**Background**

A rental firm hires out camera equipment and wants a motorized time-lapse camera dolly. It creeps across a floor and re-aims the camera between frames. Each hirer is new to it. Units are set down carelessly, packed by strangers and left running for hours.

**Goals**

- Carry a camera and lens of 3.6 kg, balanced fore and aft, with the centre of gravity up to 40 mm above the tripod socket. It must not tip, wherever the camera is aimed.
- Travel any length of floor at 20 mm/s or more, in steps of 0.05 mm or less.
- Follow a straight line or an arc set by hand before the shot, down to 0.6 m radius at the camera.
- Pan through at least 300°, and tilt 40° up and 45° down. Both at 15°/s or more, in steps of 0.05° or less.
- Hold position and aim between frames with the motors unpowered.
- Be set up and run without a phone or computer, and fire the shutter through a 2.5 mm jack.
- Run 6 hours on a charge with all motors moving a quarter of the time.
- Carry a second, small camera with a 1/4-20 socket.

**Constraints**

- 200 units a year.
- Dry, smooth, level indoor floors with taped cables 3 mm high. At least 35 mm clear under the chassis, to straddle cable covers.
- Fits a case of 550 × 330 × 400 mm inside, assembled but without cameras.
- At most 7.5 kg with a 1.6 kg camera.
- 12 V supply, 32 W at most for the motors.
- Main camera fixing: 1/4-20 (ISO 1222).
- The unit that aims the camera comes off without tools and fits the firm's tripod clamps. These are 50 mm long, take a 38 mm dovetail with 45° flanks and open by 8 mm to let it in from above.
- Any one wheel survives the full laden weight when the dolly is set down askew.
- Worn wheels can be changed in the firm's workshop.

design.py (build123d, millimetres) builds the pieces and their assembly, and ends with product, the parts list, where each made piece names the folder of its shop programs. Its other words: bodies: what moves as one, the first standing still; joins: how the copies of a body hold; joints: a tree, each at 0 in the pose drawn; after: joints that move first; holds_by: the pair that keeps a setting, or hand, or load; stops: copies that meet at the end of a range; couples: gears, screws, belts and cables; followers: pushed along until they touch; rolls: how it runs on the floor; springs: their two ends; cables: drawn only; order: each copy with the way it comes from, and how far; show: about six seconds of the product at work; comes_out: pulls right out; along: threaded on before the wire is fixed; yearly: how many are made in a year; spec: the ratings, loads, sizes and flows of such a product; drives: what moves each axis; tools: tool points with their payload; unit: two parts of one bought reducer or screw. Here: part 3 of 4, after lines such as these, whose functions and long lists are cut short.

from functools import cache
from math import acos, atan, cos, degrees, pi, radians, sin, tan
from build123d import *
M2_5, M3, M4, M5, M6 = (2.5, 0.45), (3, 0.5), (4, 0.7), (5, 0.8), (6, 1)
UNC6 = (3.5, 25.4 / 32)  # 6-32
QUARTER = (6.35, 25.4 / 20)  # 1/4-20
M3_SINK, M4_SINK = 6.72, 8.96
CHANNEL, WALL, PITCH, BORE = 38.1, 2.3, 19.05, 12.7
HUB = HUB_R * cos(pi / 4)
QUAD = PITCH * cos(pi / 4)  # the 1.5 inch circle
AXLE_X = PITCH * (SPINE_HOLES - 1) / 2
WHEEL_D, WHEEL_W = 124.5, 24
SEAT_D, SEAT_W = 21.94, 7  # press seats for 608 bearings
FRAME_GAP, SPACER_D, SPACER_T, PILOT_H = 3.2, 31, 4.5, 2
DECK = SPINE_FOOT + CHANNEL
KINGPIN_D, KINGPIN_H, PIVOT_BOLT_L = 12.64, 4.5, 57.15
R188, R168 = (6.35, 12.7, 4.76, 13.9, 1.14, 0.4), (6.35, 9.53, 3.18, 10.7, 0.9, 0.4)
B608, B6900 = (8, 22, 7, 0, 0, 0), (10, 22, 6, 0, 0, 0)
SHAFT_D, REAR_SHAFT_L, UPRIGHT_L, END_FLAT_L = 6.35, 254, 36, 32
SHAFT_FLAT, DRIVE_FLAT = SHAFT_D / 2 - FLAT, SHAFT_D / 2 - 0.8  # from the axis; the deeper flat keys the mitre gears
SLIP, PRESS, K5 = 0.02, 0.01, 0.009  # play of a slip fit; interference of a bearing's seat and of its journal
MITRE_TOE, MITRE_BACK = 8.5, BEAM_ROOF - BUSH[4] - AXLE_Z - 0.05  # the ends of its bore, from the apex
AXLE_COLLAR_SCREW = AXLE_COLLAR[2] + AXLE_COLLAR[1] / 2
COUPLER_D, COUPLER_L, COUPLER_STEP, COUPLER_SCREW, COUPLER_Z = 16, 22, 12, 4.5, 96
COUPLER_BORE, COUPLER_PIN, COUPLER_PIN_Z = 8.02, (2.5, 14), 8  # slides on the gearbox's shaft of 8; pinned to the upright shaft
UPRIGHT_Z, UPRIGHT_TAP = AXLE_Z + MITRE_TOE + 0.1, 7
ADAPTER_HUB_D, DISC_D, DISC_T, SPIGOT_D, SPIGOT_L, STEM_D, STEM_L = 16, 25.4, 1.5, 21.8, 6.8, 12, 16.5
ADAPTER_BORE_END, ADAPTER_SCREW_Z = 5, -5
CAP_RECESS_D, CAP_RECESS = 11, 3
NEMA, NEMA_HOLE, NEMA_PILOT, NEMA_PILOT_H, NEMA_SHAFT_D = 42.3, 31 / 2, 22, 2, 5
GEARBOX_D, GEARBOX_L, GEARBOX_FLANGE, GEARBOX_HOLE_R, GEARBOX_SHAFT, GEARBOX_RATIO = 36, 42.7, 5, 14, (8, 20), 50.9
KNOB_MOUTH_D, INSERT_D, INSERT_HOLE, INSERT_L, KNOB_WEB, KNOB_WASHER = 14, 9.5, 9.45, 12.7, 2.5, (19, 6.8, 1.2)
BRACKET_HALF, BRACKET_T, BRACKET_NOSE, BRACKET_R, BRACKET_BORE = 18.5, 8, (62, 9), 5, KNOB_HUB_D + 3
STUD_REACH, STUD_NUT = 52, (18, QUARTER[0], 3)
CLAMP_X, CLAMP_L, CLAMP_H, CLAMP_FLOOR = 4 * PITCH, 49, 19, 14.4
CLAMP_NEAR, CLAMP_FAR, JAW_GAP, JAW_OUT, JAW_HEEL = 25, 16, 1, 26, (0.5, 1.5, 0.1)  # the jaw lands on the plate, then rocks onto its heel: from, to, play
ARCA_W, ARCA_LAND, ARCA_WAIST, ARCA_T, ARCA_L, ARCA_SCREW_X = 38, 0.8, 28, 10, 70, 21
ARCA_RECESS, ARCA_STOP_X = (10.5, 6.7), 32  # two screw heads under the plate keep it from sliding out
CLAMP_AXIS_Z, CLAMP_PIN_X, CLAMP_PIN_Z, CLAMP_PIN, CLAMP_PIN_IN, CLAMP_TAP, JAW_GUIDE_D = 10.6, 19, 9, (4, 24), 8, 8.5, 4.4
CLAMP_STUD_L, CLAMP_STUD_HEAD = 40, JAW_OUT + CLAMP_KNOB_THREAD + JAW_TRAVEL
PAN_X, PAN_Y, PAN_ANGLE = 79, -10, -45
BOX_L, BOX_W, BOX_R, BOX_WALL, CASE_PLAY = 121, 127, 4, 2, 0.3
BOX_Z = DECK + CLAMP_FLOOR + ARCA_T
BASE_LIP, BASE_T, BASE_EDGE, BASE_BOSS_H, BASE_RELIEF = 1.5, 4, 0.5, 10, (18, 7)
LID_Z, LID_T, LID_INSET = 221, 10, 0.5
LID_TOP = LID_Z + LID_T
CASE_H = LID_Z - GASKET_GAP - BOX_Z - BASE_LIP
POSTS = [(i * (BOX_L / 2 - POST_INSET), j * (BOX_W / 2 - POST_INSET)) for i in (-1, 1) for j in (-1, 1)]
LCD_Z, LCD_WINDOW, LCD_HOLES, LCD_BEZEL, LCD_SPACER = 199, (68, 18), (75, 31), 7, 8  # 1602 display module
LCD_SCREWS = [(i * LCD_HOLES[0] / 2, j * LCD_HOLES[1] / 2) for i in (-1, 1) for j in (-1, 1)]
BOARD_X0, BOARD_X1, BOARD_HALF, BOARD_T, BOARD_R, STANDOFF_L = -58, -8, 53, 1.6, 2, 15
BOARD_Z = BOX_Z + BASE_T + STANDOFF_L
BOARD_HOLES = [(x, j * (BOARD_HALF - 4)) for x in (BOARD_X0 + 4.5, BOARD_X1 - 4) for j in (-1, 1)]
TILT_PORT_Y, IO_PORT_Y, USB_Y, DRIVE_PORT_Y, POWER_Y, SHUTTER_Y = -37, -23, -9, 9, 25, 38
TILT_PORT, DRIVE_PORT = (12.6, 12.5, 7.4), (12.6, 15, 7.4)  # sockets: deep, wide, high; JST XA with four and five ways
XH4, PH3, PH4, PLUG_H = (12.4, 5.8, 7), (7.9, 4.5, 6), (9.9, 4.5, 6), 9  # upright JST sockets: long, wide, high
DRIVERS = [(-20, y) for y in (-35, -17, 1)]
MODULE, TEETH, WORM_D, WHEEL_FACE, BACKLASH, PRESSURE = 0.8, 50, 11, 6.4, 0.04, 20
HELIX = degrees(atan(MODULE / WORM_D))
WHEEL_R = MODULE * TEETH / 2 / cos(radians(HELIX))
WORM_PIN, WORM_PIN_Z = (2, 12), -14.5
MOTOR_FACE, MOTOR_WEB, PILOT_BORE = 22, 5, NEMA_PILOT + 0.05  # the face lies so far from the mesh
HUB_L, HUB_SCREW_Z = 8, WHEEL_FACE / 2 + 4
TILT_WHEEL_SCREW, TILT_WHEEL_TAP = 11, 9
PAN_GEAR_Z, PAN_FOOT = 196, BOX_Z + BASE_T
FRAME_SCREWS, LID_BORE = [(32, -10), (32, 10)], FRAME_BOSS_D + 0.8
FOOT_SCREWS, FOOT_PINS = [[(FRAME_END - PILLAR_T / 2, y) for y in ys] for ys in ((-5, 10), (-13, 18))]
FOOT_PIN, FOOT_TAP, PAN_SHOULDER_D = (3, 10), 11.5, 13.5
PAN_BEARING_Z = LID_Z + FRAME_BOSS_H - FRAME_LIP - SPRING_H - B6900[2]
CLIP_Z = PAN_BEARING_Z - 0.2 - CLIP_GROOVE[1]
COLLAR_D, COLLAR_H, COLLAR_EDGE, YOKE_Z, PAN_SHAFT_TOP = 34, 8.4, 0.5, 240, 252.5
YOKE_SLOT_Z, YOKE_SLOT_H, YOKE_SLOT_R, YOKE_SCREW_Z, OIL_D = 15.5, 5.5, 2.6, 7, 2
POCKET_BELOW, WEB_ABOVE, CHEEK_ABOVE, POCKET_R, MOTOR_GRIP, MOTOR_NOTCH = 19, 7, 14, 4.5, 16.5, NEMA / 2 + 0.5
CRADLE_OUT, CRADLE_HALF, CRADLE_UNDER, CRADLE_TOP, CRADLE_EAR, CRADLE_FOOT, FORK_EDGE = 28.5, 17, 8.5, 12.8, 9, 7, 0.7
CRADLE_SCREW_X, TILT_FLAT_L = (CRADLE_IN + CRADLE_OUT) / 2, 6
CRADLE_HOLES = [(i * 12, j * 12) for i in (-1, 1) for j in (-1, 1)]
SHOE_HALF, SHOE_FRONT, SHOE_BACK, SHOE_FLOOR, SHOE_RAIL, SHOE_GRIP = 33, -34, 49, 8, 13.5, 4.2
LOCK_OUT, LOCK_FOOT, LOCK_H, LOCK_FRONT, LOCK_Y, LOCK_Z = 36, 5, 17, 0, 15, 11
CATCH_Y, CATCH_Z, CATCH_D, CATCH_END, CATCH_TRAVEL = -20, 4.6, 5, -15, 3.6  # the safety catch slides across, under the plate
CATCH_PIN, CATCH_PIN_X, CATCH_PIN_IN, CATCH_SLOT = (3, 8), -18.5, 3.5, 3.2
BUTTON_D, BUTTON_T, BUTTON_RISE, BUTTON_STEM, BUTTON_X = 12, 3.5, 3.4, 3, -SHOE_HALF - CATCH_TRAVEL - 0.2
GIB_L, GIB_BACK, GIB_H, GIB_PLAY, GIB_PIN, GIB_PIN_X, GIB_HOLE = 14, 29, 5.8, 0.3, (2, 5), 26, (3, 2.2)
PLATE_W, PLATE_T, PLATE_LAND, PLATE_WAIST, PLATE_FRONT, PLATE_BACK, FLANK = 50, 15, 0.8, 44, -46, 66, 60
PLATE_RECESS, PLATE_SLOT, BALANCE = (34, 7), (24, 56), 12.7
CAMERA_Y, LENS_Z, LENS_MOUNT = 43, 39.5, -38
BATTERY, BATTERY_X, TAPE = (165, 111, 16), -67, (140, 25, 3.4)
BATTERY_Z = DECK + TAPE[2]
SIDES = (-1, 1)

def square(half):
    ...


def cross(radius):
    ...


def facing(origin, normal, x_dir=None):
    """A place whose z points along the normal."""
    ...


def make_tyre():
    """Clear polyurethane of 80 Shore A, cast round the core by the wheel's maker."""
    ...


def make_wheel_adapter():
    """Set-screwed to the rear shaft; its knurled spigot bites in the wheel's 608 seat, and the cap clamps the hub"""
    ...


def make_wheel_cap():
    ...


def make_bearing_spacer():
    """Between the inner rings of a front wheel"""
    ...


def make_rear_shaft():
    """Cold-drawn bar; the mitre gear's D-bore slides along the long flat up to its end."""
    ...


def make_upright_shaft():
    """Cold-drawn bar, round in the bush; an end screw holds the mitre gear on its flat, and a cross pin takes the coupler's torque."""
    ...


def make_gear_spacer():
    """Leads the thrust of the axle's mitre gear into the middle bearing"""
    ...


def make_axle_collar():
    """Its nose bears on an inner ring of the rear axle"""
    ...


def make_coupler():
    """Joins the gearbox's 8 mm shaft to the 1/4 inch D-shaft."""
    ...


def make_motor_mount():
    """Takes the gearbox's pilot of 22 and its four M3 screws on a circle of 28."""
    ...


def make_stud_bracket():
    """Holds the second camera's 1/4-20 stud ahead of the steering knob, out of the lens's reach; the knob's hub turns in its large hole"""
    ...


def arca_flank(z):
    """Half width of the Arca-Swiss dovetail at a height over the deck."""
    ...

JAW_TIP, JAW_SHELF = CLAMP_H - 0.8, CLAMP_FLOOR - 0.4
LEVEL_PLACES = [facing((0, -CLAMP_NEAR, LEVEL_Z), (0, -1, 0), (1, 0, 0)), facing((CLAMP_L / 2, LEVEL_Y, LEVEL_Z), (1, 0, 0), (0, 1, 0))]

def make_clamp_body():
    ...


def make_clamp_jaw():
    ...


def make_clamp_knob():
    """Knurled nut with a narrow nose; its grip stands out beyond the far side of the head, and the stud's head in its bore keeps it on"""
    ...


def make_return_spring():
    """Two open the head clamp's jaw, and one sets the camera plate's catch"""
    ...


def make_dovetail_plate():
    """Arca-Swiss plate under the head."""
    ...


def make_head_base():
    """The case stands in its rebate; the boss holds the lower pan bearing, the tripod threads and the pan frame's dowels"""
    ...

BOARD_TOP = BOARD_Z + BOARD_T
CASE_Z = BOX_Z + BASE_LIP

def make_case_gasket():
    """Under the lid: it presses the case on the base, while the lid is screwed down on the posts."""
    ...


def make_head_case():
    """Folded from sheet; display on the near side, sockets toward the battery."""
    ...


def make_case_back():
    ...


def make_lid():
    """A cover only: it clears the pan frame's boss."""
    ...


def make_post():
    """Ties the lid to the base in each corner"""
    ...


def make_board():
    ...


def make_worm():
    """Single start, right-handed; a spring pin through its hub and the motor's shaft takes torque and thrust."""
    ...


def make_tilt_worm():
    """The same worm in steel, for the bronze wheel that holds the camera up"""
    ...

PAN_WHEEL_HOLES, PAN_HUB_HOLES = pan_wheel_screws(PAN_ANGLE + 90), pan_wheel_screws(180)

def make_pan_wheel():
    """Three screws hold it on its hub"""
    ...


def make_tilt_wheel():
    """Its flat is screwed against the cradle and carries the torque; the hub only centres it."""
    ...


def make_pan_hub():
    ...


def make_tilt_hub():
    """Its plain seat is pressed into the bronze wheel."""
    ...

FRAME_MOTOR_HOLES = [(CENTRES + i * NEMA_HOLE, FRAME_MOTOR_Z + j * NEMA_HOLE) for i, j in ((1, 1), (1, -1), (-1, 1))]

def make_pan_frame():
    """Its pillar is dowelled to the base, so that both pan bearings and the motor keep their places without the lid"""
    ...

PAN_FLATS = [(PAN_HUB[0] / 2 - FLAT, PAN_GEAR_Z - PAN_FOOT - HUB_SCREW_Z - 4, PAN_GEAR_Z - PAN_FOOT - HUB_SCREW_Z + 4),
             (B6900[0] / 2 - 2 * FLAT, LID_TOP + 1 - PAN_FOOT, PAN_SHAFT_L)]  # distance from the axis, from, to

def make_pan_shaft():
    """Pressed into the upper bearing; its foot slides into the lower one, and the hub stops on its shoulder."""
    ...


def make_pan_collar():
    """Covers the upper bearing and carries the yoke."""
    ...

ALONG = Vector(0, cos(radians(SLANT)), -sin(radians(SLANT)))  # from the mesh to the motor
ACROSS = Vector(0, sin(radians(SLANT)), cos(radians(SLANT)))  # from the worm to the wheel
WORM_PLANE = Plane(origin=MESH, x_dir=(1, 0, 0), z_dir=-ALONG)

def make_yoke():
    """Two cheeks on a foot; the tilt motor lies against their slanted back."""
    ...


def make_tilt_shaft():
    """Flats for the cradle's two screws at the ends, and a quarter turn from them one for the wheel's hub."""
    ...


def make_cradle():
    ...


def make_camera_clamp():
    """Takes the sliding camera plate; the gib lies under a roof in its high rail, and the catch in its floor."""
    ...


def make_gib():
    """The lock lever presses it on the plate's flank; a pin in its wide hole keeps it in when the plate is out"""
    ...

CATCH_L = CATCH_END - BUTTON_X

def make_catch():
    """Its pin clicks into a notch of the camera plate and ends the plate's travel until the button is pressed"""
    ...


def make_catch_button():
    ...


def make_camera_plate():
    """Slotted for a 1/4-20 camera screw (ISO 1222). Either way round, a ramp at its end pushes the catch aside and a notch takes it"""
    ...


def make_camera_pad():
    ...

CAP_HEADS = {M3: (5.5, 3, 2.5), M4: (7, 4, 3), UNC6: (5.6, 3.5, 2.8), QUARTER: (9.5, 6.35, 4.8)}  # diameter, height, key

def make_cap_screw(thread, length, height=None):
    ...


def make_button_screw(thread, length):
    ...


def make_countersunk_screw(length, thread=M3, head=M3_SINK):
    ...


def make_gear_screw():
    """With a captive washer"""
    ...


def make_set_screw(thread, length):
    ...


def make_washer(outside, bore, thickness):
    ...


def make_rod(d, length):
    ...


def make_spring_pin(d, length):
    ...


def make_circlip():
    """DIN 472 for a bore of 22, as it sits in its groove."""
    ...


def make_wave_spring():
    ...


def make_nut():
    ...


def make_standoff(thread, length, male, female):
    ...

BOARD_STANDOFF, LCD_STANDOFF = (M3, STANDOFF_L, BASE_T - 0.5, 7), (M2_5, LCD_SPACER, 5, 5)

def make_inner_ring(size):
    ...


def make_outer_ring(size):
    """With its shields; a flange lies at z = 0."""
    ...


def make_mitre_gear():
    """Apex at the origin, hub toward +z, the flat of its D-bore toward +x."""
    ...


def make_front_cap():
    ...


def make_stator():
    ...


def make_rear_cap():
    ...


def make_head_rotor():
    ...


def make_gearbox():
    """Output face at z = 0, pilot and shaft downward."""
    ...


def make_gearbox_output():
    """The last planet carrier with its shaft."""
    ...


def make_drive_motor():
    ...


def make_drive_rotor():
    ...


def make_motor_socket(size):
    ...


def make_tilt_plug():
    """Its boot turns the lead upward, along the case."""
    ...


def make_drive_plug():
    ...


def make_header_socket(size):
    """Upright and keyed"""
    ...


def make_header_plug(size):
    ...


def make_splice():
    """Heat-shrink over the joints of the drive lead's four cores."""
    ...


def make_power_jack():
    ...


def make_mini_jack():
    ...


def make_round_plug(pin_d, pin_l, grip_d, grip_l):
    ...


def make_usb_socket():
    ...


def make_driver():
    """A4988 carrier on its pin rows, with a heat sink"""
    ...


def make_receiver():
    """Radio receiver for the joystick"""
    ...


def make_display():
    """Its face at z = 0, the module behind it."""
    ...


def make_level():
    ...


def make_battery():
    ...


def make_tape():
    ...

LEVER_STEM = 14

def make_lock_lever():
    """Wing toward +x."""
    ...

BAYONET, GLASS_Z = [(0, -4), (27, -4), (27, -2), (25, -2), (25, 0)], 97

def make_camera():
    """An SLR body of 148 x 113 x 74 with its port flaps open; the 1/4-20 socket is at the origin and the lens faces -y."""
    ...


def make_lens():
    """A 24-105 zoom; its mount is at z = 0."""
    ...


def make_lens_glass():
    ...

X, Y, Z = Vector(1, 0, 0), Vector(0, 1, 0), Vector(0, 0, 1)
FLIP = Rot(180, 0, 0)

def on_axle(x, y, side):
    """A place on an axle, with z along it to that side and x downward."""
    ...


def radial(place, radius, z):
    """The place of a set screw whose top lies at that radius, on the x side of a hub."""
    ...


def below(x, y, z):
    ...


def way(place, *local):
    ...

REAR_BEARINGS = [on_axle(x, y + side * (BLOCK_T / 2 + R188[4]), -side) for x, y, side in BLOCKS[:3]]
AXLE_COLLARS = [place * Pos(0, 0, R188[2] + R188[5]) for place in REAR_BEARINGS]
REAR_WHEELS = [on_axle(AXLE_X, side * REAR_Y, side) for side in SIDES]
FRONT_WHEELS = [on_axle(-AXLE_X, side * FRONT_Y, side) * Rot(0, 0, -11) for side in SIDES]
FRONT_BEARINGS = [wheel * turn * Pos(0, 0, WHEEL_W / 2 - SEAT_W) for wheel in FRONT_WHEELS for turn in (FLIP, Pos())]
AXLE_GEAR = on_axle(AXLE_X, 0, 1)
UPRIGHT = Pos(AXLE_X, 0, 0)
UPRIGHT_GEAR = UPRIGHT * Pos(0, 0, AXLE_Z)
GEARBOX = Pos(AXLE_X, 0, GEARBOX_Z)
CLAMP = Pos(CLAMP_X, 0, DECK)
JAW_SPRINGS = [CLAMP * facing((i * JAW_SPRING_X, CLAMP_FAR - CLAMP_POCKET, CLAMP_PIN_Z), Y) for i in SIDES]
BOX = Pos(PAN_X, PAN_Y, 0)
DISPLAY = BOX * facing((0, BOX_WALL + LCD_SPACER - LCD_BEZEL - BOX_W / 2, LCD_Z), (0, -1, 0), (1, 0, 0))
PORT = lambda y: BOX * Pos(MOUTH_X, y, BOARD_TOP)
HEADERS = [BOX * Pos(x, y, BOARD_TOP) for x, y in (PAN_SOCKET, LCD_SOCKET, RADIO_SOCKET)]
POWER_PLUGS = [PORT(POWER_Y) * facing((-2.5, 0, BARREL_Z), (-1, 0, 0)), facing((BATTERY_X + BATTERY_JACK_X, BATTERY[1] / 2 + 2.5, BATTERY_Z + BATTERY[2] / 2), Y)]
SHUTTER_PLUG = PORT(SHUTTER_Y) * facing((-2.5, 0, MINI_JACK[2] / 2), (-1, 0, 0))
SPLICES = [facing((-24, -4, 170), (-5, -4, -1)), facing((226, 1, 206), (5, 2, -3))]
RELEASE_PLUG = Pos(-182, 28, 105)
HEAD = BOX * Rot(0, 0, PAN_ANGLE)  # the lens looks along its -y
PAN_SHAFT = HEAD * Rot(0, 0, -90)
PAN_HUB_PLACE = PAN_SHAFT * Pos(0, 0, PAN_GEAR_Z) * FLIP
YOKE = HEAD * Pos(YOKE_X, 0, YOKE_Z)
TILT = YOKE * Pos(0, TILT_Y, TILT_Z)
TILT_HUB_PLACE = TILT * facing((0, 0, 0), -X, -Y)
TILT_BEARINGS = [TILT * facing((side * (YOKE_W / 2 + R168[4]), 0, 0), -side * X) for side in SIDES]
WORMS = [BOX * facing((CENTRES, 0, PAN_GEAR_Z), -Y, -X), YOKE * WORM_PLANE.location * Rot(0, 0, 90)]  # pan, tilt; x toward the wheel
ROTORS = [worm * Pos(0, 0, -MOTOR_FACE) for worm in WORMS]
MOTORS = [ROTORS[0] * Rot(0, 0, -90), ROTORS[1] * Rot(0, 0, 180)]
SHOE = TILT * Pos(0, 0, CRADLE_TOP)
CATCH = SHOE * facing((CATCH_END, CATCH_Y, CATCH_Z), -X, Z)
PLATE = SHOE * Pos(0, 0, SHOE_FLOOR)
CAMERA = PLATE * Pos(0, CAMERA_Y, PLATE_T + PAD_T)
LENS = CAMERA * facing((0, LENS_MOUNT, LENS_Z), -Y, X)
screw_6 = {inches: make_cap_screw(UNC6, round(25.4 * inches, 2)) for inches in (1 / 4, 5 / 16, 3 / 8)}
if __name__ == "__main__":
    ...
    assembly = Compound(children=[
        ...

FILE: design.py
        *[wheel * make_tyre() for wheel in REAR_WHEELS + FRONT_WHEELS],  # Tyre
        *[place * make_inner_ring(B608) for place in FRONT_BEARINGS],  # Wheel bearing inner
        *[place * make_outer_ring(B608) for place in FRONT_BEARINGS],  # Wheel bearing outer
        *[wheel * Pos(0, 0, SEAT_W - WHEEL_W / 2) * make_bearing_spacer() for wheel in FRONT_WHEELS],  # Bearing spacer
        *[wheel * Pos(0, 0, WHEEL_W / 2) * make_washer(10, 5.3, 1) for wheel in FRONT_WHEELS],  # Axle washer
        *[wheel * Pos(0, 0, WHEEL_W / 2 + 1) * make_button_screw(M5, 10) for wheel in FRONT_WHEELS],  # Axle screw
        on_axle(AXLE_X, -REAR_SHAFT_L / 2, 1) * make_rear_shaft(),  # Rear shaft-1
        *[place * make_inner_ring(R188) for place in REAR_BEARINGS],  # Axle bearing inner
        *[place * make_outer_ring(R188) for place in REAR_BEARINGS],  # Axle bearing outer
        *[place * make_mitre_gear() for place in (AXLE_GEAR, UPRIGHT_GEAR)],  # Mitre gear
        UPRIGHT_GEAR * below(0, 0, MITRE_TOE) * make_gear_screw(),  # Gear screw-1
        AXLE_GEAR * Pos(0, 0, MITRE_BACK) * make_gear_spacer(),  # Gear spacer-1
        *[place * make_axle_collar() for place in AXLE_COLLARS],  # Axle collar
        *[radial(place, DRIVE_FLAT + 4, AXLE_COLLAR_SCREW) * make_set_screw(M3, 4) for place in AXLE_COLLARS],  # Axle collar screw
        *[wheel * Pos(0, 0, -WHEEL_W / 2) * make_wheel_adapter() for wheel in REAR_WHEELS],  # Wheel adapter
        *[radial(wheel, DRIVE_FLAT + 5, ADAPTER_SCREW_Z - WHEEL_W / 2) * make_set_screw(M4, 5) for wheel in REAR_WHEELS],  # Adapter set screw
        *[wheel * Pos(0, 0, WHEEL_W / 2) * make_wheel_cap() for wheel in REAR_WHEELS],  # Wheel cap
        *[wheel * Pos(0, 0, WHEEL_W / 2 + DISC_T - CAP_RECESS) * make_button_screw(M5, 16) for wheel in REAR_WHEELS],  # Cap screw
        UPRIGHT * Pos(0, 0, UPRIGHT_Z) * make_upright_shaft(),  # Upright shaft-1
        UPRIGHT * Pos(0, 0, COUPLER_Z) * make_coupler(),  # Coupler-1
        UPRIGHT * Pos(0, 0, COUPLER_Z + COUPLER_PIN_Z) * make_spring_pin(*COUPLER_PIN),  # Coupler pin-1
        *[radial(UPRIGHT, tip + 5, COUPLER_Z + z) * make_set_screw(M4, 5) for tip, z in (((SHAFT_D - SLIP) / 2, COUPLER_SCREW), (GEARBOX_SHAFT[0] / 2 - 1, COUPLER_L - COUPLER_SCREW))],  # Coupler set screw
        Pos(AXLE_X, 0, DECK) * make_motor_mount(),  # Motor mount-1
        *[below(AXLE_X + x, y, DECK - WALL) * screw_6[5 / 16] for x, y in square(QUAD)],  # Motor mount screw
        *[below(AXLE_X + x, y, DECK) * make_countersunk_screw(10) for x, y in cross(GEARBOX_HOLE_R)],  # Gearbox screw
        GEARBOX * make_gearbox(),  # Gearbox-1
        GEARBOX * make_gearbox_output(),  # Gearbox output-1
        GEARBOX * Pos(0, 0, GEARBOX_L) * make_drive_motor(),  # Drive motor-1
        GEARBOX * Pos(0, 0, GEARBOX_L) * make_drive_rotor(),  # Drive rotor-1
        Pos(-AXLE_X, 0, DECK) * make_stud_bracket(),  # Stud bracket-1
        *[below(x - AXLE_X, y, DECK - WALL) * screw_6[5 / 16] for x, y in square(QUAD)],  # Bracket screw
        below(-AXLE_X - STUD_REACH, 0, DECK) * make_button_screw(QUARTER, 15.88),  # Tripod stud-1
        Pos(-AXLE_X - STUD_REACH, 0, DECK + BRACKET_T) * make_washer(*STUD_NUT),  # Stud nut-1
        Pos(BATTERY_X, 0, DECK) * make_tape(),  # Battery tape-1
        Pos(BATTERY_X, 0, BATTERY_Z) * make_battery(),  # Battery-1
        CLAMP * make_clamp_body(),  # Clamp body-1
        *[CLAMP * below(x, y, -WALL) * screw_6[3 / 8] for x, y in square(HUB)],  # Clamp screw
        *[CLAMP * place * make_level() for place in LEVEL_PLACES],  # Level
        *[CLAMP * facing((i * CLAMP_PIN_X, CLAMP_FAR - CLAMP_PIN_IN, CLAMP_PIN_Z), Y) * make_rod(*CLAMP_PIN) for i in SIDES],  # Jaw pin
        *[place * make_return_spring() for place in JAW_SPRINGS + [CATCH * FLIP]],  # Return spring
        CLAMP * facing((0, CLAMP_STUD_HEAD, CLAMP_AXIS_Z), Y) * make_button_screw(M5, CLAMP_STUD_L),  # Clamp stud-1
        CLAMP * make_clamp_jaw(),  # Clamp jaw-1
        CLAMP * facing((0, JAW_OUT, CLAMP_AXIS_Z), Y) * make_clamp_knob(),  # Clamp knob-1
        Pos(PAN_X, 0, DECK + CLAMP_FLOOR) * make_dovetail_plate(),  # Dovetail plate-1
        *[below(PAN_X + i * ARCA_SCREW_X, 0, DECK + CLAMP_FLOOR + ARCA_RECESS[1]) * make_cap_screw(QUARTER, 12.7) for i in SIDES],  # Dovetail screw
        *[below(PAN_X + i * ARCA_STOP_X, 0, DECK + CLAMP_FLOOR) * make_cap_screw(M3, 6) for i in SIDES],  # Safety screw
        BOX * Pos(0, 0, BOX_Z) * make_head_base(),  # Head base-1
        *[BOX * Pos(x, y, PAN_FOOT) * make_post() for x, y in POSTS],  # Post
        *[BOX * below(x, y, BOX_Z) * make_countersunk_screw(10) for x, y in POSTS],  # Post screw
        BOX * Pos(0, 0, CASE_Z) * make_head_case(),  # Head case-1
        BOX * Pos(0, 0, CASE_Z) * make_case_back(),  # Case back-1
        BOX * Pos(0, 0, CASE_Z + CASE_H) * make_case_gasket(),  # Case gasket-1
        BOX * Pos(0, 0, LID_Z) * make_lid(),  # Lid-1
        *[BOX * Pos(x, y, LID_TOP) * make_button_screw(M3, 16) for x, y in POSTS + FRAME_SCREWS],  # Lid screw
        DISPLAY * make_display(),  # Display-1
        *[DISPLAY * Pos(x, y, -LCD_BEZEL) * make_standoff(*LCD_STANDOFF) for x, y in LCD_SCREWS],  # Display spacer
        *[DISPLAY * Pos(x, y, BOX_WALL + LCD_SPACER - LCD_BEZEL) * make_button_screw(M2_5, 6) for x, y in LCD_SCREWS],  # Display screw
        *[DISPLAY * below(x, y, -LCD_BEZEL - BOARD_T) * make_nut() for x, y in LCD_SCREWS],  # Display nut
        *[BOX * Pos(x, y, PAN_FOOT) * make_standoff(*BOARD_STANDOFF) for x, y in BOARD_HOLES],  # Standoff
        BOX * Pos(0, 0, BOARD_Z) * make_board(),  # Board-1
        *[BOX * Pos(x, y, BOARD_TOP) * make_button_screw(M3, 6) for x, y in BOARD_HOLES],  # Board screw
        *[BOX * Pos(x, y, BOARD_TOP) * make_driver() for x, y in DRIVERS],  # Stepper driver
        PORT(TILT_PORT_Y) * make_motor_socket(TILT_PORT),  # Motor socket-1
        PORT(DRIVE_PORT_Y) * make_motor_socket(DRIVE_PORT),  # Drive socket-1
        *[PORT(y) * make_mini_jack() for y in (SHUTTER_Y, IO_PORT_Y)],  # Mini jack
        PORT(POWER_Y) * make_power_jack(),  # Power jack-1
        PORT(USB_Y) * Pos(0, 0, -BOARD_T) * make_usb_socket(),  # USB socket-1
        HEADERS[0] * make_header_socket(XH4),  # Header socket-1
        HEADERS[1] * make_header_socket(PH3),  # Display socket-1
        HEADERS[2] * make_header_socket(PH4),  # Receiver socket-1
        HEADERS[0] * make_header_plug(XH4),  # Header plug-1
        HEADERS[1] * make_header_plug(PH3),  # Display plug-1
        HEADERS[2] * make_receiver(),  # Receiver-1
        PORT(TILT_PORT_Y) * make_tilt_plug(),  # Tilt plug-1
        PORT(DRIVE_PORT_Y) * make_drive_plug(),  # Drive plug-1
        *[place * make_splice() for place in SPLICES],  # Splice
        *[place * make_round_plug(5.5, 12, 9, 18) for place in POWER_PLUGS],  # Power plug
        SHUTTER_PLUG * make_round_plug(2.5, 13.5, 6, 16),  # Shutter plug-1
        RELEASE_PLUG * make_round_plug(7, 4, 10, 16),  # Release plug-1
        BOX * Pos(0, 0, LID_Z) * make_pan_frame(),  # Pan frame-1
        *[BOX * Pos(x, y, BOX_Z + BASE_BOSS_H - FOOT_PIN[1] / 2) * make_rod(*FOOT_PIN) for x, y in FOOT_PINS],  # Frame dowel
        *[BOX * below(x, y, BOX_Z) * make_countersunk_screw(20, M4, M4_SINK) for x, y in FOOT_SCREWS],  # Frame screw
        *[BOX * Pos(0, 0, z) * make_inner_ring(B6900) for z in (PAN_FOOT, PAN_BEARING_Z)],  # Pan bearing inner
        *[BOX * Pos(0, 0, z) * make_outer_ring(B6900) for z in (PAN_FOOT, PAN_BEARING_Z)],  # Pan bearing outer
        BOX * Pos(0, 0, PAN_BEARING_Z + B6900[2]) * make_wave_spring(),  # Preload spring-1
        BOX * Pos(0, 0, CLIP_Z) * make_circlip(),  # Circlip-1
        PAN_SHAFT * Pos(0, 0, PAN_FOOT) * make_pan_shaft(),  # Pan shaft-1
        PAN_HUB_PLACE * make_pan_hub(),  # Pan hub-1
        BOX * Pos(0, 0, PAN_GEAR_Z) * make_pan_wheel(),  # Pan wheel-1
        *[BOX * Pos(x, y, PAN_GEAR_Z + WHEEL_FACE / 2) * make_button_screw(M3, 12) for x, y in PAN_WHEEL_HOLES],  # Pan wheel screw
        radial(PAN_HUB_PLACE, PAN_FLATS[0][0] + 8, HUB_SCREW_Z) * make_set_screw(M4, 8),  # Hub set screw-1
        *[place * make_front_cap() for place in MOTORS],  # Motor front cap
        *[place * make_stator() for place in MOTORS],  # Motor stator
        *[place * make_rear_cap() for place in MOTORS],  # Motor rear cap
        *[place * make_head_rotor() for place in ROTORS],  # Motor rotor
        WORMS[0] * make_worm(),  # Worm-1
        WORMS[1] * make_tilt_worm(),  # Tilt worm-1
        *[place * Pos(0, 0, WORM_PIN_Z) * make_spring_pin(*WORM_PIN) for place in WORMS],  # Worm pin

        *[BOX * facing((x, MOTOR_FACE - MOTOR_WEB, LID_Z + z), -Y) * make_cap_screw(M3, 8) for x, z in FRAME_MOTOR_HOLES],  # Pan motor screw
        PAN_SHAFT * Pos(0, 0, YOKE_Z - COLLAR_H) * make_pan_collar(),  # Pan collar-1
        radial(PAN_SHAFT, PAN_FLATS[1][0] + 10, YOKE_Z - COLLAR_H / 2) * make_set_screw(M4, 10),  # Collar set screw-1
        YOKE * make_yoke(),  # Yoke-1
        radial(PAN_SHAFT, PAN_FLATS[1][0] + 8, YOKE_Z + YOKE_SCREW_Z) * make_set_screw(M6, 8),  # Yoke set screw-1
        *[YOKE * WORM_PLANE.location * Pos(i * NEMA_HOLE, -NEMA_HOLE, MOTOR_GRIP - MOTOR_FACE) * make_cap_screw(M3, 20) for i in SIDES],  # Tilt motor screw
        *[place * make_inner_ring(R168) for place in TILT_BEARINGS],  # Tilt bearing inner
        *[place * make_outer_ring(R168) for place in TILT_BEARINGS],  # Tilt bearing outer
        TILT * facing((0, 0, 0), X, -Z) * make_tilt_shaft(),  # Tilt shaft-1
        TILT_HUB_PLACE * make_tilt_hub(),  # Tilt hub-1
        TILT * facing((0, 0, 0), X, -ACROSS) * make_tilt_wheel(),  # Tilt wheel-1
        radial(TILT_HUB_PLACE, SHAFT_FLAT + 6, HUB_SCREW_Z) * make_cap_screw(M4, 6),  # Tilt hub screw-1
        TILT * make_cradle(),  # Cradle-1
        *[TILT * Pos(0, j * TILT_WHEEL_SCREW, CRADLE_TOP) * make_countersunk_screw(12) for j in SIDES],  # Tilt wheel screw
        *[TILT * below(i * CRADLE_SCREW_X, 0, -SHAFT_FLAT - 6) * make_cap_screw(M3, 6) for i in SIDES],  # Cradle screw
        SHOE * make_camera_clamp(),  # Camera clamp-1
        *[SHOE * Pos(x, y, SHOE_GRIP) * make_cap_screw(M3, 8) for x, y in CRADLE_HOLES],  # Camera clamp screw
        PLATE * Pos(0, LOCK_Y, 0) * make_gib(),  # Gib-1
        SHOE * below(GIB_PIN_X, LOCK_Y, LOCK_H) * make_rod(*GIB_PIN),  # Gib pin-1
        SHOE * facing((GIB_BACK + LEVER_STEM, LOCK_Y, LOCK_Z), X, -Z) * make_lock_lever(),  # Lock lever-1
        CATCH * make_catch(),  # Catch-1
        CATCH * Pos(BUTTON_RISE, 0, CATCH_L) * make_catch_button(),  # Catch button-1
        CATCH * facing((CATCH_D / 2 - CATCH_PIN_IN, 0, CATCH_END - CATCH_PIN_X), X) * make_rod(*CATCH_PIN),  # Catch pin-1
        PLATE * make_camera_plate(),  # Camera plate-1
        PLATE * Pos(0, sum(PLATE_SLOT) / 2, PLATE_T) * make_camera_pad(),  # Camera pad-1
        PLATE * below(0, CAMERA_Y, PLATE_RECESS[1]) * make_button_screw(QUARTER, 15.88),  # Camera screw-1
        CAMERA * make_camera(),  # Camera-1
        LENS * make_lens(),  # Lens-1
        LENS * Pos(0, 0, GLASS_Z) * make_lens_glass(),  # Lens glass-1
    ])


# ---------------------------------------------------------------- the product
def named(piece, *numbers):
    """Copies of a piece: named("Pin", 2) is the second, named("Pin", 1, 4) the first four."""
    return [f"{piece}-{n}" for n in range(numbers[0], numbers[-1] + 1)] if numbers else [f"{piece}-1"]


def copies(count, *pieces):
    return [copy for piece in pieces for copy in named(piece, 1, count)]


def first(*pieces):
    return copies(1, *pieces)


def made(piece, material, finish, **more):
    return {piece: {"folder": piece.lower().replace(" ", "_"), "material": material, "finish": finish, **more}}


def thread_of(thread, start, end, male=False):
    return {"male": male, "d": thread[0], "pitch": round(thread[1], 3), "from": list(start), "to": list(end)}


def inch_screw(name, thread, length):
    return {"bought": name, "material": "steel", "finish": "zinc steel", "threads": [thread_of(thread, (0, 0, 0), (0, 0, -length), True)]}


def unit(name, finish, grams, **more):
    return {"bought": name, "finish": finish, "grams": grams, **more}


def standoff(thread, length, male, female, grams):
    return unit(f"hexagon standoff M{thread[0]} x {length}, male-female", "brass", grams, material="brass",
                threads=[thread_of(thread, (0, 0, 0), (0, 0, -male), True), thread_of(thread, (0, 0, length), (0, 0, length - female))])


def put(names, direction=None, travel=30, **more):
    return {"put": names, **({"from": list(direction), "travel": travel} if direction is not None else {}), **more}


def group(name, *steps):
    return {"group": name, "steps": list(steps)}


ALU, SHEET, STAINLESS = "aluminium 6061-T6", "aluminium 5052-H32", "stainless steel 303"
BRIGHT, BLACK = "aluminium", "#17171a anodised aluminium"
GEARED = "stepper 17HS19-1684S-PG51 with planetary gearbox 50.9:1, 1.68 A, 4 N m"
STEPPER = "stepper motor NEMA 17, 38 long, 1.2 A, 0.36 N m, with cross-drilled 6 mm shaft and locked front bearing for 250 N of thrust"
SCOOTER = "scooter wheel 125 x 24 with seats for 608 bearings and a clear polyurethane tyre"
AXLE_BEARING, TILT_BEARING = [f"flanged ball bearing {size}ZZEE, extended inner ring" for size in ("FR188", "FR168")]
SLR = "SLR camera with 24-105 zoom lens and its own battery"
SCREW_5_16 = inch_screw("socket cap screw 6-32 x 5/16", UNC6, 7.94)
DARK_STEEL, PLATED = {"finish": "blackened steel"}, {"finish": "zinc steel"}

PIECES = {
    **made("Spine", ALU, BRIGHT), **made("Rear beam", ALU, BRIGHT), **made("Front beam", ALU, BRIGHT),
    **made("Hub mount", ALU, BRIGHT), **made("Pillow block", ALU, BRIGHT), **made("Beam spacer", ALU, BRIGHT), **made("Pivot sleeve", ALU, BRIGHT),
    **made("Pivot plate", STAINLESS, "stainless steel", threads=[thread_of(QUARTER, (0, 0, -WALL), (0, 0, SPACER_T + KINGPIN_H))]), **made("Steering knob", "acetal (POM)", "black plastic"),
    **made("Wheel adapter", ALU, BRIGHT), **made("Wheel cap", ALU, BRIGHT), **made("Stub axle", STAINLESS, "stainless steel"),
    **made("Bearing spacer", ALU, BRIGHT), **made("Gear spacer", ALU, BRIGHT),
    **made("Axle collar", ALU, BRIGHT), **made("Coupler", ALU, "#1c46b4 anodised aluminium"),
    **made("Rear shaft", STAINLESS, "stainless steel"), **made("Upright shaft", STAINLESS, "stainless steel"),
    **made("Motor mount", ALU, BRIGHT), **made("Stud bracket", ALU, BRIGHT),
    **made("Clamp body", ALU, BLACK), **made("Clamp jaw", ALU, BLACK), **made("Clamp knob", ALU, BLACK), **made("Dovetail plate", ALU, BLACK),
    **made("Head base", ALU, BLACK), **made("Head case", SHEET, BLACK), **made("Case back", SHEET, BLACK), **made("Lid", "acrylic", "#140f0d plastic"), **made("Post", ALU, BRIGHT),
    **made("Board", "FR4", "green"), **made("Pan frame", ALU, BRIGHT), **made("Pan shaft", STAINLESS, "stainless steel"), **made("Pan collar", ALU, BLACK),
    **made("Worm", "PA6", "white plastic"), **made("Pan wheel", "acetal (POM)", "white plastic"),
    **made("Tilt worm", STAINLESS, "stainless steel"), **made("Tilt wheel", "bronze CuSn12", "bronze"),
    **made("Pan hub", ALU, BRIGHT), **made("Tilt hub", "brass C360", "brass"),
    **made("Yoke", ALU, BRIGHT), **made("Tilt shaft", STAINLESS, "stainless steel"), **made("Cradle", ALU, BRIGHT),
    **made("Camera clamp", ALU, BLACK), **made("Gib", "brass C360", "brass"), **made("Camera plate", ALU, BLACK), **made("Camera pad", "rubber", "black rubber"),
    **made("Catch", STAINLESS, "stainless steel"), **made("Catch button", ALU, BLACK), **made("Return spring", "stainless steel 304", "stainless steel"),
    **made("Case gasket", "foam", "black foam"),
    "Wheel core": unit(SCOOTER, "#ff4a08 plastic", 72, material="PA6-GF30"), "Tyre": unit(SCOOTER, "#ff4a00 clear plastic", 143, material="TPU"),
    "Mount screw": SCREW_5_16, "Block screw": SCREW_5_16, "Motor mount screw": SCREW_5_16, "Bracket screw": SCREW_5_16,
    "Beam screw": inch_screw("low-head socket cap screw 6-32 x 1/2", UNC6, 12.7),
    "Pivot plate screw": inch_screw("socket cap screw 6-32 x 1/4", UNC6, 6.35),
    "Clamp screw": inch_screw("socket cap screw 6-32 x 3/8", UNC6, 9.53),
    "Pivot bolt": inch_screw("socket cap screw 1/4-20 x 2 1/4, fully threaded", QUARTER, PIVOT_BOLT_L),
    "Dovetail screw": inch_screw("socket cap screw 1/4-20 x 1/2", QUARTER, 12.7),
    "Tripod stud": inch_screw("button head screw 1/4-20 x 5/8", QUARTER, 15.88),
    "Camera screw": inch_screw("button head screw 1/4-20 x 5/8", QUARTER, 15.88),
    "Stub screw": {"bought": "ISO7380 M5x10", **PLATED}, "Axle screw": {"bought": "ISO7380 M5x10", **PLATED}, "Cap screw": {"bought": "ISO7380 M5x16", **PLATED},
    "Lid screw": {"bought": "ISO7380 M3x16", **PLATED}, "Board screw": {"bought": "ISO7380 M3x6"}, "Display screw": {"bought": "ISO7380 M2.5x6", **PLATED},
    "Display nut": {"bought": "ISO4032 M2.5"}, "Axle washer": {"bought": "ISO7089 M5"},
    "Gearbox screw": {"bought": "ISO10642 M3x10"}, "Post screw": {"bought": "ISO10642 M3x10"},
    "Tilt wheel screw": {"bought": "ISO10642 M3x12"}, "Frame screw": {"bought": "ISO10642 M4x20"}, "Pan wheel screw": {"bought": "ISO7380 M3x12"},
    "Safety screw": {"bought": "ISO4762 M3x6", **DARK_STEEL}, "Gear screw": inch_screw("button head screw M2.5 with captive washer of 8, 6 long", M2_5, 6),
    "Pan motor screw": {"bought": "ISO4762 M3x8"}, "Camera clamp screw": {"bought": "ISO4762 M3x8"},
    "Cradle screw": {"bought": "ISO4762 M3x6", **DARK_STEEL}, "Tilt hub screw": {"bought": "ISO4762 M4x6", **DARK_STEEL}, "Tilt motor screw": {"bought": "ISO4762 M3x20", **DARK_STEEL},
    "Axle collar screw": {"bought": "ISO4026 M3x4", **DARK_STEEL},
    "Adapter set screw": {"bought": "ISO4026 M4x5", **DARK_STEEL}, "Coupler set screw": {"bought": "ISO4026 M4x5", **DARK_STEEL},
    "Hub set screw": {"bought": "ISO4026 M4x8", **DARK_STEEL}, "Collar set screw": {"bought": "ISO4026 M4x10", **DARK_STEEL},
    "Yoke set screw": {"bought": "ISO4026 M6x8", **DARK_STEEL}, "Clamp stud": {"bought": "ISO7380 M5x40"},
    "Jaw pin": {"bought": "ISO2338 4x24"}, "Gib pin": {"bought": "ISO2338 2x5"}, "Catch pin": {"bought": "ISO2338 3x8"}, "Frame dowel": {"bought": "ISO2338 3x10"},
    "Coupler pin": unit("spring pin ISO 8752 2.5 x 14", "blackened steel", 0.3, material="spring steel"),
    "Worm pin": unit("spring pin ISO 8752 2 x 12", "blackened steel", 0.2, material="spring steel"),
    "Knob washer": unit("flat washer 1/4 x 3/4", "zinc steel", 2, material="steel"),
    "Stub washer": unit("wide washer ISO7093 M5", "zinc steel", 1.5, material="steel"),
    "Upright bush": unit("flanged oil-filled bronze bush 1/4 x 3/8 x 3/8", "bronze", 3, material="sintered bronze"),
    "Preload spring": unit("wave spring washer 22 x 18 for a ball bearing, 1.6 free, 40 N", "blackened steel", 0.3, material="spring steel"),
    "Circlip": unit("internal circlip DIN 472 22 x 1", "blackened steel", 1.1, material="spring steel", flexible=True),
    "Display spacer": standoff(*LCD_STANDOFF, 0.9), "Standoff": standoff(*BOARD_STANDOFF, 2.5),
    "Knob insert": unit("knurled brass insert 1/4-20 x 1/2", "brass", 4, material="brass", threads=[thread_of(QUARTER, (0, 0, 0), (0, 0, INSERT_L))]),
    "Stud nut": unit("knurled thumb nut 1/4-20, 18 x 3", "brass", 5.7, material="brass", threads=[thread_of(QUARTER, (0, 0, 0), (0, 0, STUD_NUT[2]))]),
    "Wheel bearing inner": {"bought": "BEARING 608"}, "Wheel bearing outer": {"bought": "BEARING 608"},
    "Pan bearing inner": {"bought": "BEARING 6900"}, "Pan bearing outer": {"bought": "BEARING 6900"},
    "Axle bearing inner": unit(AXLE_BEARING, "steel", 0.8), "Axle bearing outer": unit(AXLE_BEARING, "steel", 1.6),
    "Tilt bearing inner": unit(TILT_BEARING, "steel", 0.3), "Tilt bearing outer": unit(TILT_BEARING, "steel", 0.5),
    "Mitre gear": unit("mitre bevel gear 20 teeth, module 1.25, 1/4 D-bore", "brass", 16, material="brass"),
    "Gearbox": unit(GEARED, "steel", 160, threads=[thread_of(M3, (x, y, 0), (x, y, 6)) for x, y in cross(GEARBOX_HOLE_R)]),
    "Gearbox output": unit(GEARED, "steel", 100), "Drive rotor": unit(GEARED, "steel", 80),
    "Drive motor": unit(GEARED, "black paint", 280),
    "Motor front cap": unit(STEPPER, BRIGHT, 30, threads=[thread_of(M3, (x, y, 0), (x, y, -5)) for x, y in square(NEMA_HOLE)]),
    "Motor stator": unit(STEPPER, "black paint", 150), "Motor rear cap": unit(STEPPER, BRIGHT, 30), "Motor rotor": unit(STEPPER, "steel", 60),
    "Battery": unit("lithium battery pack 12 V 3 A, 74 Wh, with protection circuit and thermistor", "#2b2628 plastic", 500),
    "Battery tape": unit("self-adhesive hook-and-loop tape 25 wide", "black fabric", 4),
    "Level": unit("spirit level vial 7 x 20", "#dfe8c0 plastic", 1),
    "Display": unit("serial LCD module 16 x 2 with backlight, 5 V 0.1 A", "#c8f014 plastic", 38),
    "Stepper driver": unit("stepper driver module A4988 with heat sink, 2 A", "#1f7a3a plastic", 3),
    "Receiver": unit("2.4 GHz joystick receiver module, 5 V 20 mA", "white plastic", 7),
    "Motor socket": unit("socket JST S04B-XASK-1N-BN, 3 A", "white plastic", 0.8), "Tilt plug": unit("latching plug JST XAP-04V-1 with angled boot, 3 A", "black rubber", 1),
    "Drive socket": unit("socket JST S05B-XASK-1N-BN, 3 A", "white plastic", 1), "Drive plug": unit("latching plug JST XAP-05V-1 with long boot, 3 A", "black rubber", 4),
    "Header socket": unit("socket JST B4B-XH-A, 3 A", "white plastic", 0.5), "Header plug": unit("plug JST XHP-4, 3 A", "white plastic", 0.4),
    "Display socket": unit("socket JST B3B-PH-K, 2 A", "white plastic", 0.2), "Display plug": unit("plug JST PHR-3, 2 A", "white plastic", 0.2),
    "Receiver socket": unit("socket JST B4B-PH-K, 2 A", "white plastic", 0.3),
    "Splice": unit("four-core splice connector in heat-shrink sleeve, 3 A", "#c8141e plastic", 0.8),
    "Power jack": unit("DC jack 5.5 x 2.1 for boards, 5 A", "black plastic", 1.5), "Power plug": unit("DC plug 5.5 x 2.1, 5 A", "black plastic", 3),
    "Mini jack": unit("stereo jack socket 2.5 mm", "black plastic", 0.5), "Shutter plug": unit("stereo jack plug 2.5 mm", "black plastic", 1.5),
    "Release plug": unit("three-pin remote release plug for the camera", "black plastic", 3),
    "USB socket": unit("USB type B socket", "steel", 3),
    "Lock lever": unit("ratchet wing lever M5 x 14", "black plastic", 8, threads=[thread_of(M5, (0, 0, 0), (0, 0, -LEVER_STEM), True)]),
    "Camera": unit(SLR, "#161616 plastic", 900, threads=[thread_of(QUARTER, (0, 0, 0), (0, 0, 7))]),
    "Lens": unit(SLR, "#1b1a1a plastic", 620),
    "Lens glass": unit(SLR, "#0d1210 plastic", 50),
}

STEPPER_CASE = ("Motor front cap", "Motor stator", "Motor rear cap")
BOARD_PARTS = named("Stepper driver", 1, 3) + named("Mini jack", 1, 2) + first("Motor socket", "Drive socket", "Header socket", "Display socket", "Receiver socket", "Power jack")
CATCH_PARTS = first("Catch", "Catch button", "Catch pin")
WORM_COPIES = first("Worm", "Tilt worm")  # pan, tilt
RIGHT, FORWARD = Vector(way(HEAD, 1, 0, 0)), Vector(way(HEAD, 0, -1, 0))
TO_MOTOR, TO_WHEEL = Vector(way(HEAD, *ALONG)), Vector(way(HEAD, *ACROSS))
STEER, TILT_RANGE = 38, [-45, 50]  # looking down, with the plate right forward, the lens passes 23 over the drive motor
HEAD_SHIFT = [CLAMP_X - PAN_X + side * (ARCA_STOP_X - CAP_HEADS[M3][0] / 2 - CLAMP_L / 2) for side in SIDES]
HEAD_SIDESTEP = ARCA_W / 2 - arca_flank(JAW_TIP) + 0.2
PAN_RANGE = [-270, 90]


def stepper(n):
    return [f"{piece}-{n}" for piece in (*STEPPER_CASE, "Motor rotor")]


def worm_steps(n, out, side):
    return [put(stepper(n)), put([WORM_COPIES[n - 1]], out, 26), put(named("Worm pin", n), side, 16)]


def bearing(kind, n):
    return [f"{kind} bearing inner-{n}", f"{kind} bearing outer-{n}"]


def wheel(n):
    return [f"Wheel core-{n}", f"Tyre-{n}"]


def block_group(n, side):
    return group(f"block {n}", put(named("Pillow block", n)), put(bearing("Axle", n), side, 8))


def block_screws(first_block, last_block):
    return [put([f"Block screw-{4 * block - k}" for block in range(first_block, last_block + 1) for k in ks], direction, 12) for ks, direction in (((3, 2), -X), ((1, 0), X))]


def rear_wheel(n, out):
    return [put(named("Wheel adapter", n), out, 20), put(named("Adapter set screw", n), -Z, 10), put(wheel(n), out, 25), put(named("Wheel cap", n), out, 10), put(named("Cap screw", n), out, 22)]


def stub_steps(n, out):
    return [group(f"stub {n}", put(named("Pillow block", n + 3)), put(named("Stub axle", n), out, 10), put(named("Stub washer", n), -out, 5), put(named("Stub screw", n), -out, 14)),
            put([f"@stub {n}"], out, 20)]


def front_wheel(n, out):
    return [group(f"wheel {n + 2}", put(wheel(n + 2)), put(bearing("Wheel", 2 * n - 1), -out, 10), put(named("Bearing spacer", n), out, 20), put(bearing("Wheel", 2 * n), out, 10)),
            put([f"@wheel {n + 2}"], out, 28), put(named("Axle washer", n), out, 5), put(named("Axle screw", n), out, 14)]


CHASSIS_ORDER = [
    put(first("Spine")),
    group("drive unit", put(first("Gearbox", "Gearbox output", "Drive motor", "Drive rotor")), put(first("Motor mount"), -Z, 25), put(named("Gearbox screw", 1, 4), -Z, 14)),
    put(["@drive unit"], Z, 25), put(named("Motor mount screw", 1, 4), -Z, 45),
    group("upright", put(first("Coupler")), put(first("Upright shaft"), -Z, 14), put(first("Coupler pin"), -Y, 18), put(named("Coupler set screw", 1), X, 8)),
    put(["@upright"], -Z, 40), put(named("Coupler set screw", 2), X, 20),
    group("head clamp", put(first("Clamp body")), put(named("Level", 1), -Y, 10), put(named("Level", 2), X, 10), put(named("Jaw pin", 1, 2), Y, 14),
          put(named("Return spring", 1, 2), Y, 10), put(first("Clamp jaw"), Y, 20)),
    put(["@head clamp"], Z, 10), put(named("Clamp screw", 1, 4), -Z, 46),
    group("stud", put(first("Stud bracket")), put(first("Tripod stud"), -Z, 22), put(first("Stud nut"), Z, 12)),
    put(["@stud"], Z, 10), put(named("Bracket screw", 1, 4), -Z, 45),
    put(first("Hub mount"), -Z, 30), group("front mount", put(named("Hub mount", 2)), put(first("Pivot sleeve"), Z, 5)), put(["@front mount"], -Z, 42),
    put(named("Mount screw", 1, 2) + named("Mount screw", 5, 6), -Y, 12), put(named("Mount screw", 3, 4) + named("Mount screw", 7, 8), Y, 12),
    group("rear beam", put(first("Rear beam")), put(first("Beam spacer"), Z, 5), put(first("Upright bush"), -Z, 46)),
    put(["@rear beam"], -Z, 20), put(named("Beam screw", 1, 4), -Z, 50), put(named("Mitre gear", 2), -Z, 36), put(first("Gear screw"), -Z, 36),
    group("rear axle", put(first("Rear shaft")), put(named("Mitre gear", 1), Y, 122), put(first("Gear spacer"), Y, 115), block_group(3, -Y), put(["@block 3"], Y, 110),
          put(named("Axle collar", 3), Y, 105), put(named("Axle collar screw", 3), -Z, 8),
          put(named("Axle collar", 2), Y, 32), block_group(2, Y), put(["@block 2"], Y, 24), put(named("Axle collar", 1), -Y, 32), block_group(1, -Y), put(["@block 1"], -Y, 24)),
    put(["@rear axle"], -Z, 40), *block_screws(1, 3), put(named("Axle collar screw", 1, 2), -Z, 20),
    *rear_wheel(1, -Y), *rear_wheel(2, Y),
    group("front axle", put(first("Front beam")), put(first("Pivot plate"), Z, 8), put(named("Pivot plate screw", 1, 4), -Z, 42), put(first("Pivot bolt"), -Z, 102),
          *stub_steps(1, -Y), *stub_steps(2, Y), *block_screws(4, 5), *front_wheel(1, -Y), *front_wheel(2, Y)),
    put(["@front axle"], -Z, 62), put(first("Knob washer"), Z, 24),
    group("knob", put(first("Steering knob")), put(first("Knob insert"), -Z, 15)), put(["@knob"], Z, 22)]

HEAD_ORDER = [
    put(first("Head base")), put(first("Dovetail plate"), -Z, 10), put(named("Dovetail screw", 1, 2) + named("Safety screw", 1, 2), -Z, 22), put(bearing("Pan", 1), Z, 10),
    put(named("Post", 1, 4) + named("Frame dowel", 1, 2), Z, 10), put(named("Post screw", 1, 4), -Z, 14), put(named("Standoff", 1, 4), Z, 8),
    group("controller", put(first("Board")), put(BOARD_PARTS, Z, 10), put(first("USB socket"), -Z, 10)),
    put(["@controller"], Z, 60), put(named("Board screw", 1, 4), Z, 10), put(first("Receiver"), Z, 10),
    group("pan drive", put(first("Pan frame")), put(first("Preload spring"), -Z, 16),
          group("pan motor", *worm_steps(1, -Y, -Z)), put(["@pan motor"], Y, 40), put(named("Pan motor screw", 1, 3), -Y, 12),
          put(bearing("Pan", 2), -Z, 16), put(first("Circlip"), -Z, 10),
          group("pan shaft", put(first("Pan shaft")), group("pan wheel", put(first("Pan hub")), put(first("Pan wheel"), Z, 10), put(named("Pan wheel screw", 1, 3), Z, 16)),
                put(["@pan wheel"], -Z, 52), put(named("Hub set screw", 1), FORWARD, 12)),
          put(["@pan shaft"], -Z, 82, lead=2 * pi * WHEEL_R / tan(radians(HELIX)), at=[PAN_X, PAN_Y, PAN_GEAR_Z])),
    put(["@pan drive"], Z, 76), put(named("Frame screw", 1, 2), -Z, 24), put(first("Header plug"), Z, 10),
    group("case", put(first("Head case")), put(first("Case back"), Y, 5), put(first("Case gasket"), Z, 5),
          group("display", put(first("Display")), put(named("Display spacer", 1, 4), -Y, 16), put(named("Display nut", 1, 4), Y, 8)),
          put(["@display"], Y, 16), put(named("Display screw", 1, 4), -Y, 10)),
    put(["@case"], Z, 106), put(first("Display plug"), Z, 56), put(first("Lid"), Z, 36), put(named("Lid screw", 1, 6), Z, 20),
    put(first("Pan collar"), Z, 25), put(first("Collar set screw"), FORWARD, 16),
    group("tilt unit", put(first("Yoke")), put(bearing("Tilt", 1), -RIGHT, 8), put(bearing("Tilt", 2), RIGHT, 8),
          group("tilt motor", *worm_steps(2, -TO_MOTOR, -RIGHT)), put(["@tilt motor"], TO_MOTOR, 40), put(named("Tilt motor screw", 1, 2), -TO_MOTOR, 26),
          group("cradle", put(first("Tilt hub")), put(first("Tilt wheel"), RIGHT, 10), put(first("Cradle"), Z, 20), put(named("Tilt wheel screw", 1, 2), Z, 16)),
          put(["@cradle"], TO_WHEEL, 35), put(first("Tilt shaft"), RIGHT, 60), put(named("Cradle screw", 1, 2), -Z, 10), put(first("Tilt hub screw"), FORWARD, 20)),
    put(["@tilt unit"], Z, 18), put(first("Yoke set screw"), FORWARD, 10),
    group("camera clamp", put(first("Camera clamp")), put(first("Gib"), -RIGHT, 8), put(first("Gib pin"), Z, 8), put(first("Lock lever"), RIGHT, 12),
          put(named("Return spring", 3), -RIGHT, 34), group("catch", put(first("Catch")), put(first("Catch button"), -RIGHT, 6)), put(["@catch"], -RIGHT, 22),
          put(first("Catch pin"), Z, 12)),
    put(["@camera clamp"], Z, 10), put(named("Camera clamp screw", 1, 4), Z, 16)]

CAMERA_ORDER = [put(first("Camera plate")), put(first("Camera pad"), Z, 5), put(first("Camera", "Lens", "Lens glass"), Z, 10), put(first("Camera screw"), -Z, 26)]


def lead(d, *stations, finish="black rubber"):
    """A cable through its stations: body, point and, at a plug, direction."""
    return {"d": d, "finish": finish, "through": [[body, *[[round(v, 2) for v in item] for item in rest]] for body, *rest in stations]}


def on_frame(*points):
    return [("frame", p) for p in points]


def on_head(*points):
    return [("head", p) for p in points]


def coiled(path, radius, pitch):
    """Points of a coil that is wound round a smooth path, four to the turn."""
    centre = Edge.make_spline([Vector(p) for p in path])
    steps = round(4 * centre.length / pitch)
    for k in range(steps + 1):
        along = centre.tangent_at(k / steps)
        side = (Y - along * along.Y).normalized()
        yield centre.position_at(k / steps) + (side * cos(k * pi / 2) + along.cross(side) * sin(k * pi / 2)) * radius


CORES = [(-1.5, "black"), (-0.5, "green"), (0.5, "red"), (1.5, "blue")]  # place in a four-way plug, colour
DISPLAY_CORES = [(-1, "black"), (0, "red"), (1, "white")]
DISPLAY_LEAD = [(-23, 45, 196), (-30, 28, 208), (-42, 6, 203), (-47, -18, 196), (-43, -39, 198)]  # its slack lets the plug be drawn out over the rim
COIL_PATH = [(-62, 12, 168), (-66, 5, 157), (-78, -4, 150), (-99, -12, 149), (-123, -14, 149), (-142, -6, 149.5), (-152, 10, 150), (-160, 27, 150)]

product = {
    "name": "Time-lapse camera rover",
    "yearly": 200,  # a small maker of camera gear
    "pieces": PIECES,  # set screws, wheel, stub and gear screws, the pivot bolt, both studs and the display nuts take medium thread locker
    "bodies": {
        "frame": first("Spine"),
        "front beam": first("Front beam", "Pivot plate", "Pivot bolt") + named("Pivot plate screw", 1, 4) + named("Pillow block", 4, 5) + named("Block screw", 13, 20)
        + named("Wheel bearing inner", 1, 4) + copies(2, "Stub axle", "Stub washer", "Stub screw", "Bearing spacer", "Axle washer", "Axle screw"),
        "knob": first("Steering knob", "Knob insert"),
        "left wheel": wheel(3) + named("Wheel bearing outer", 1, 2),
        "right wheel": wheel(4) + named("Wheel bearing outer", 3, 4),
        "rear axle": first("Rear shaft", "Mitre gear", "Gear spacer") + copies(3, "Axle bearing inner", "Axle collar", "Axle collar screw")
        + copies(2, "Wheel adapter", "Adapter set screw", "Wheel core", "Tyre", "Wheel cap", "Cap screw"),
        "upright": first("Upright shaft", "Gear screw", "Coupler", "Coupler pin", "Gearbox output") + named("Coupler set screw", 1, 2) + named("Mitre gear", 2),
        "drive rotor": first("Drive rotor"),
        "clamp knob": first("Clamp knob"),
        "jaw": first("Clamp jaw"),
        "head": first("Head base", "Dovetail plate", "Head case", "Case back", "Case gasket", "Lid", "Display", "Board", "USB socket", "Receiver", "Header plug", "Display plug",
                      "Tilt plug", "Drive plug", "Power plug", "Shutter plug", "Splice", "Pan frame", "Preload spring", "Circlip") + BOARD_PARTS + stepper(1)[:3]
        + copies(2, "Dovetail screw", "Safety screw", "Frame dowel", "Frame screw", "Pan bearing outer") + copies(3, "Pan motor screw") + copies(6, "Lid screw")
        + copies(4, "Post", "Post screw", "Display spacer", "Display screw", "Display nut", "Standoff", "Board screw"),
        "yoke": first("Pan shaft", "Pan hub", "Pan wheel", "Hub set screw", "Pan collar", "Collar set screw", "Yoke", "Yoke set screw") + stepper(2)[:3]
        + copies(2, "Pan bearing inner", "Tilt motor screw", "Tilt bearing outer") + copies(3, "Pan wheel screw"),
        "pan rotor": first("Motor rotor", "Worm", "Worm pin"),
        "cradle": first("Cradle", "Tilt shaft", "Tilt hub", "Tilt hub screw", "Tilt wheel", "Camera clamp", "Gib", "Gib pin") + named("Return spring", 3)
        + copies(2, "Tilt bearing inner", "Tilt wheel screw", "Cradle screw") + copies(4, "Camera clamp screw"),
        "tilt rotor": ["Motor rotor-2", "Tilt worm-1", "Worm pin-2"],
        "catch": CATCH_PARTS,
        "lever": first("Lock lever"),
        "camera": first("Camera plate", "Camera pad", "Camera screw", "Camera", "Lens", "Lens glass")},
    "joins": [
        *[[f"Wheel adapter-{n}", f"Wheel core-{n}", "press"] for n in (1, 2)],
        *[[f"Wheel bearing outer-{n}", f"Wheel core-{(n + 5) // 2}", "press"] for n in (1, 2, 3, 4)],
        *[[f"Axle bearing outer-{n}", f"Pillow block-{n}", "press"] for n in (1, 2, 3)], ["Upright bush-1", "Beam spacer-1", "press"],
        *[["Coupler pin-1", piece, "press"] for piece in first("Coupler", "Upright shaft")],
        *[[f"Tilt bearing outer-{n}", "Yoke-1", "press"] for n in (1, 2)], *[[f"Worm pin-{n}", piece, "press"] for n, worm in enumerate(WORM_COPIES, 1) for piece in (worm, f"Motor rotor-{n}")],
        ["Pan bearing outer-1", "Head base-1", "press"], ["Circlip-1", "Pan frame-1", "snap"], ["Pan bearing inner-2", "Pan shaft-1", "press"],
        ["Knob insert-1", "Steering knob-1", "press"], ["Tilt hub-1", "Tilt wheel-1", "press"], *[[f"Frame dowel-{n}", "Head base-1", "press"] for n in (1, 2)],
        ["Catch button-1", "Catch-1", "press"], ["Catch pin-1", "Catch-1", "press"], ["Case back-1", "Head case-1", "weld"], ["Case gasket-1", "Head case-1", "glue"],
        *[[f"Jaw pin-{n}", "Clamp body-1", "press"] for n in (1, 2)], ["Gib pin-1", "Camera clamp-1", "press"],
        *[[f"Level-{n}", "Clamp body-1", "glue"] for n in (1, 2)], ["Camera pad-1", "Camera plate-1", "glue"],
        ["Battery tape-1", "Spine-1", "glue"], ["Battery tape-1", "Battery-1", "glue"],
        *[[part, "Board-1", "solder"] for part in BOARD_PARTS + first("USB socket")],
        *[[plug, socket, "press"] for plug, socket in (  # plugged in by hand and held by their contacts
            ("Tilt plug-1", "Motor socket-1"), ("Drive plug-1", "Drive socket-1"), ("Power plug-1", "Power jack-1"), ("Power plug-2", "Battery-1"), ("Shutter plug-1", "Mini jack-1"),
            ("Header plug-1", "Header socket-1"), ("Display plug-1", "Display socket-1"), ("Receiver-1", "Receiver socket-1"))]],
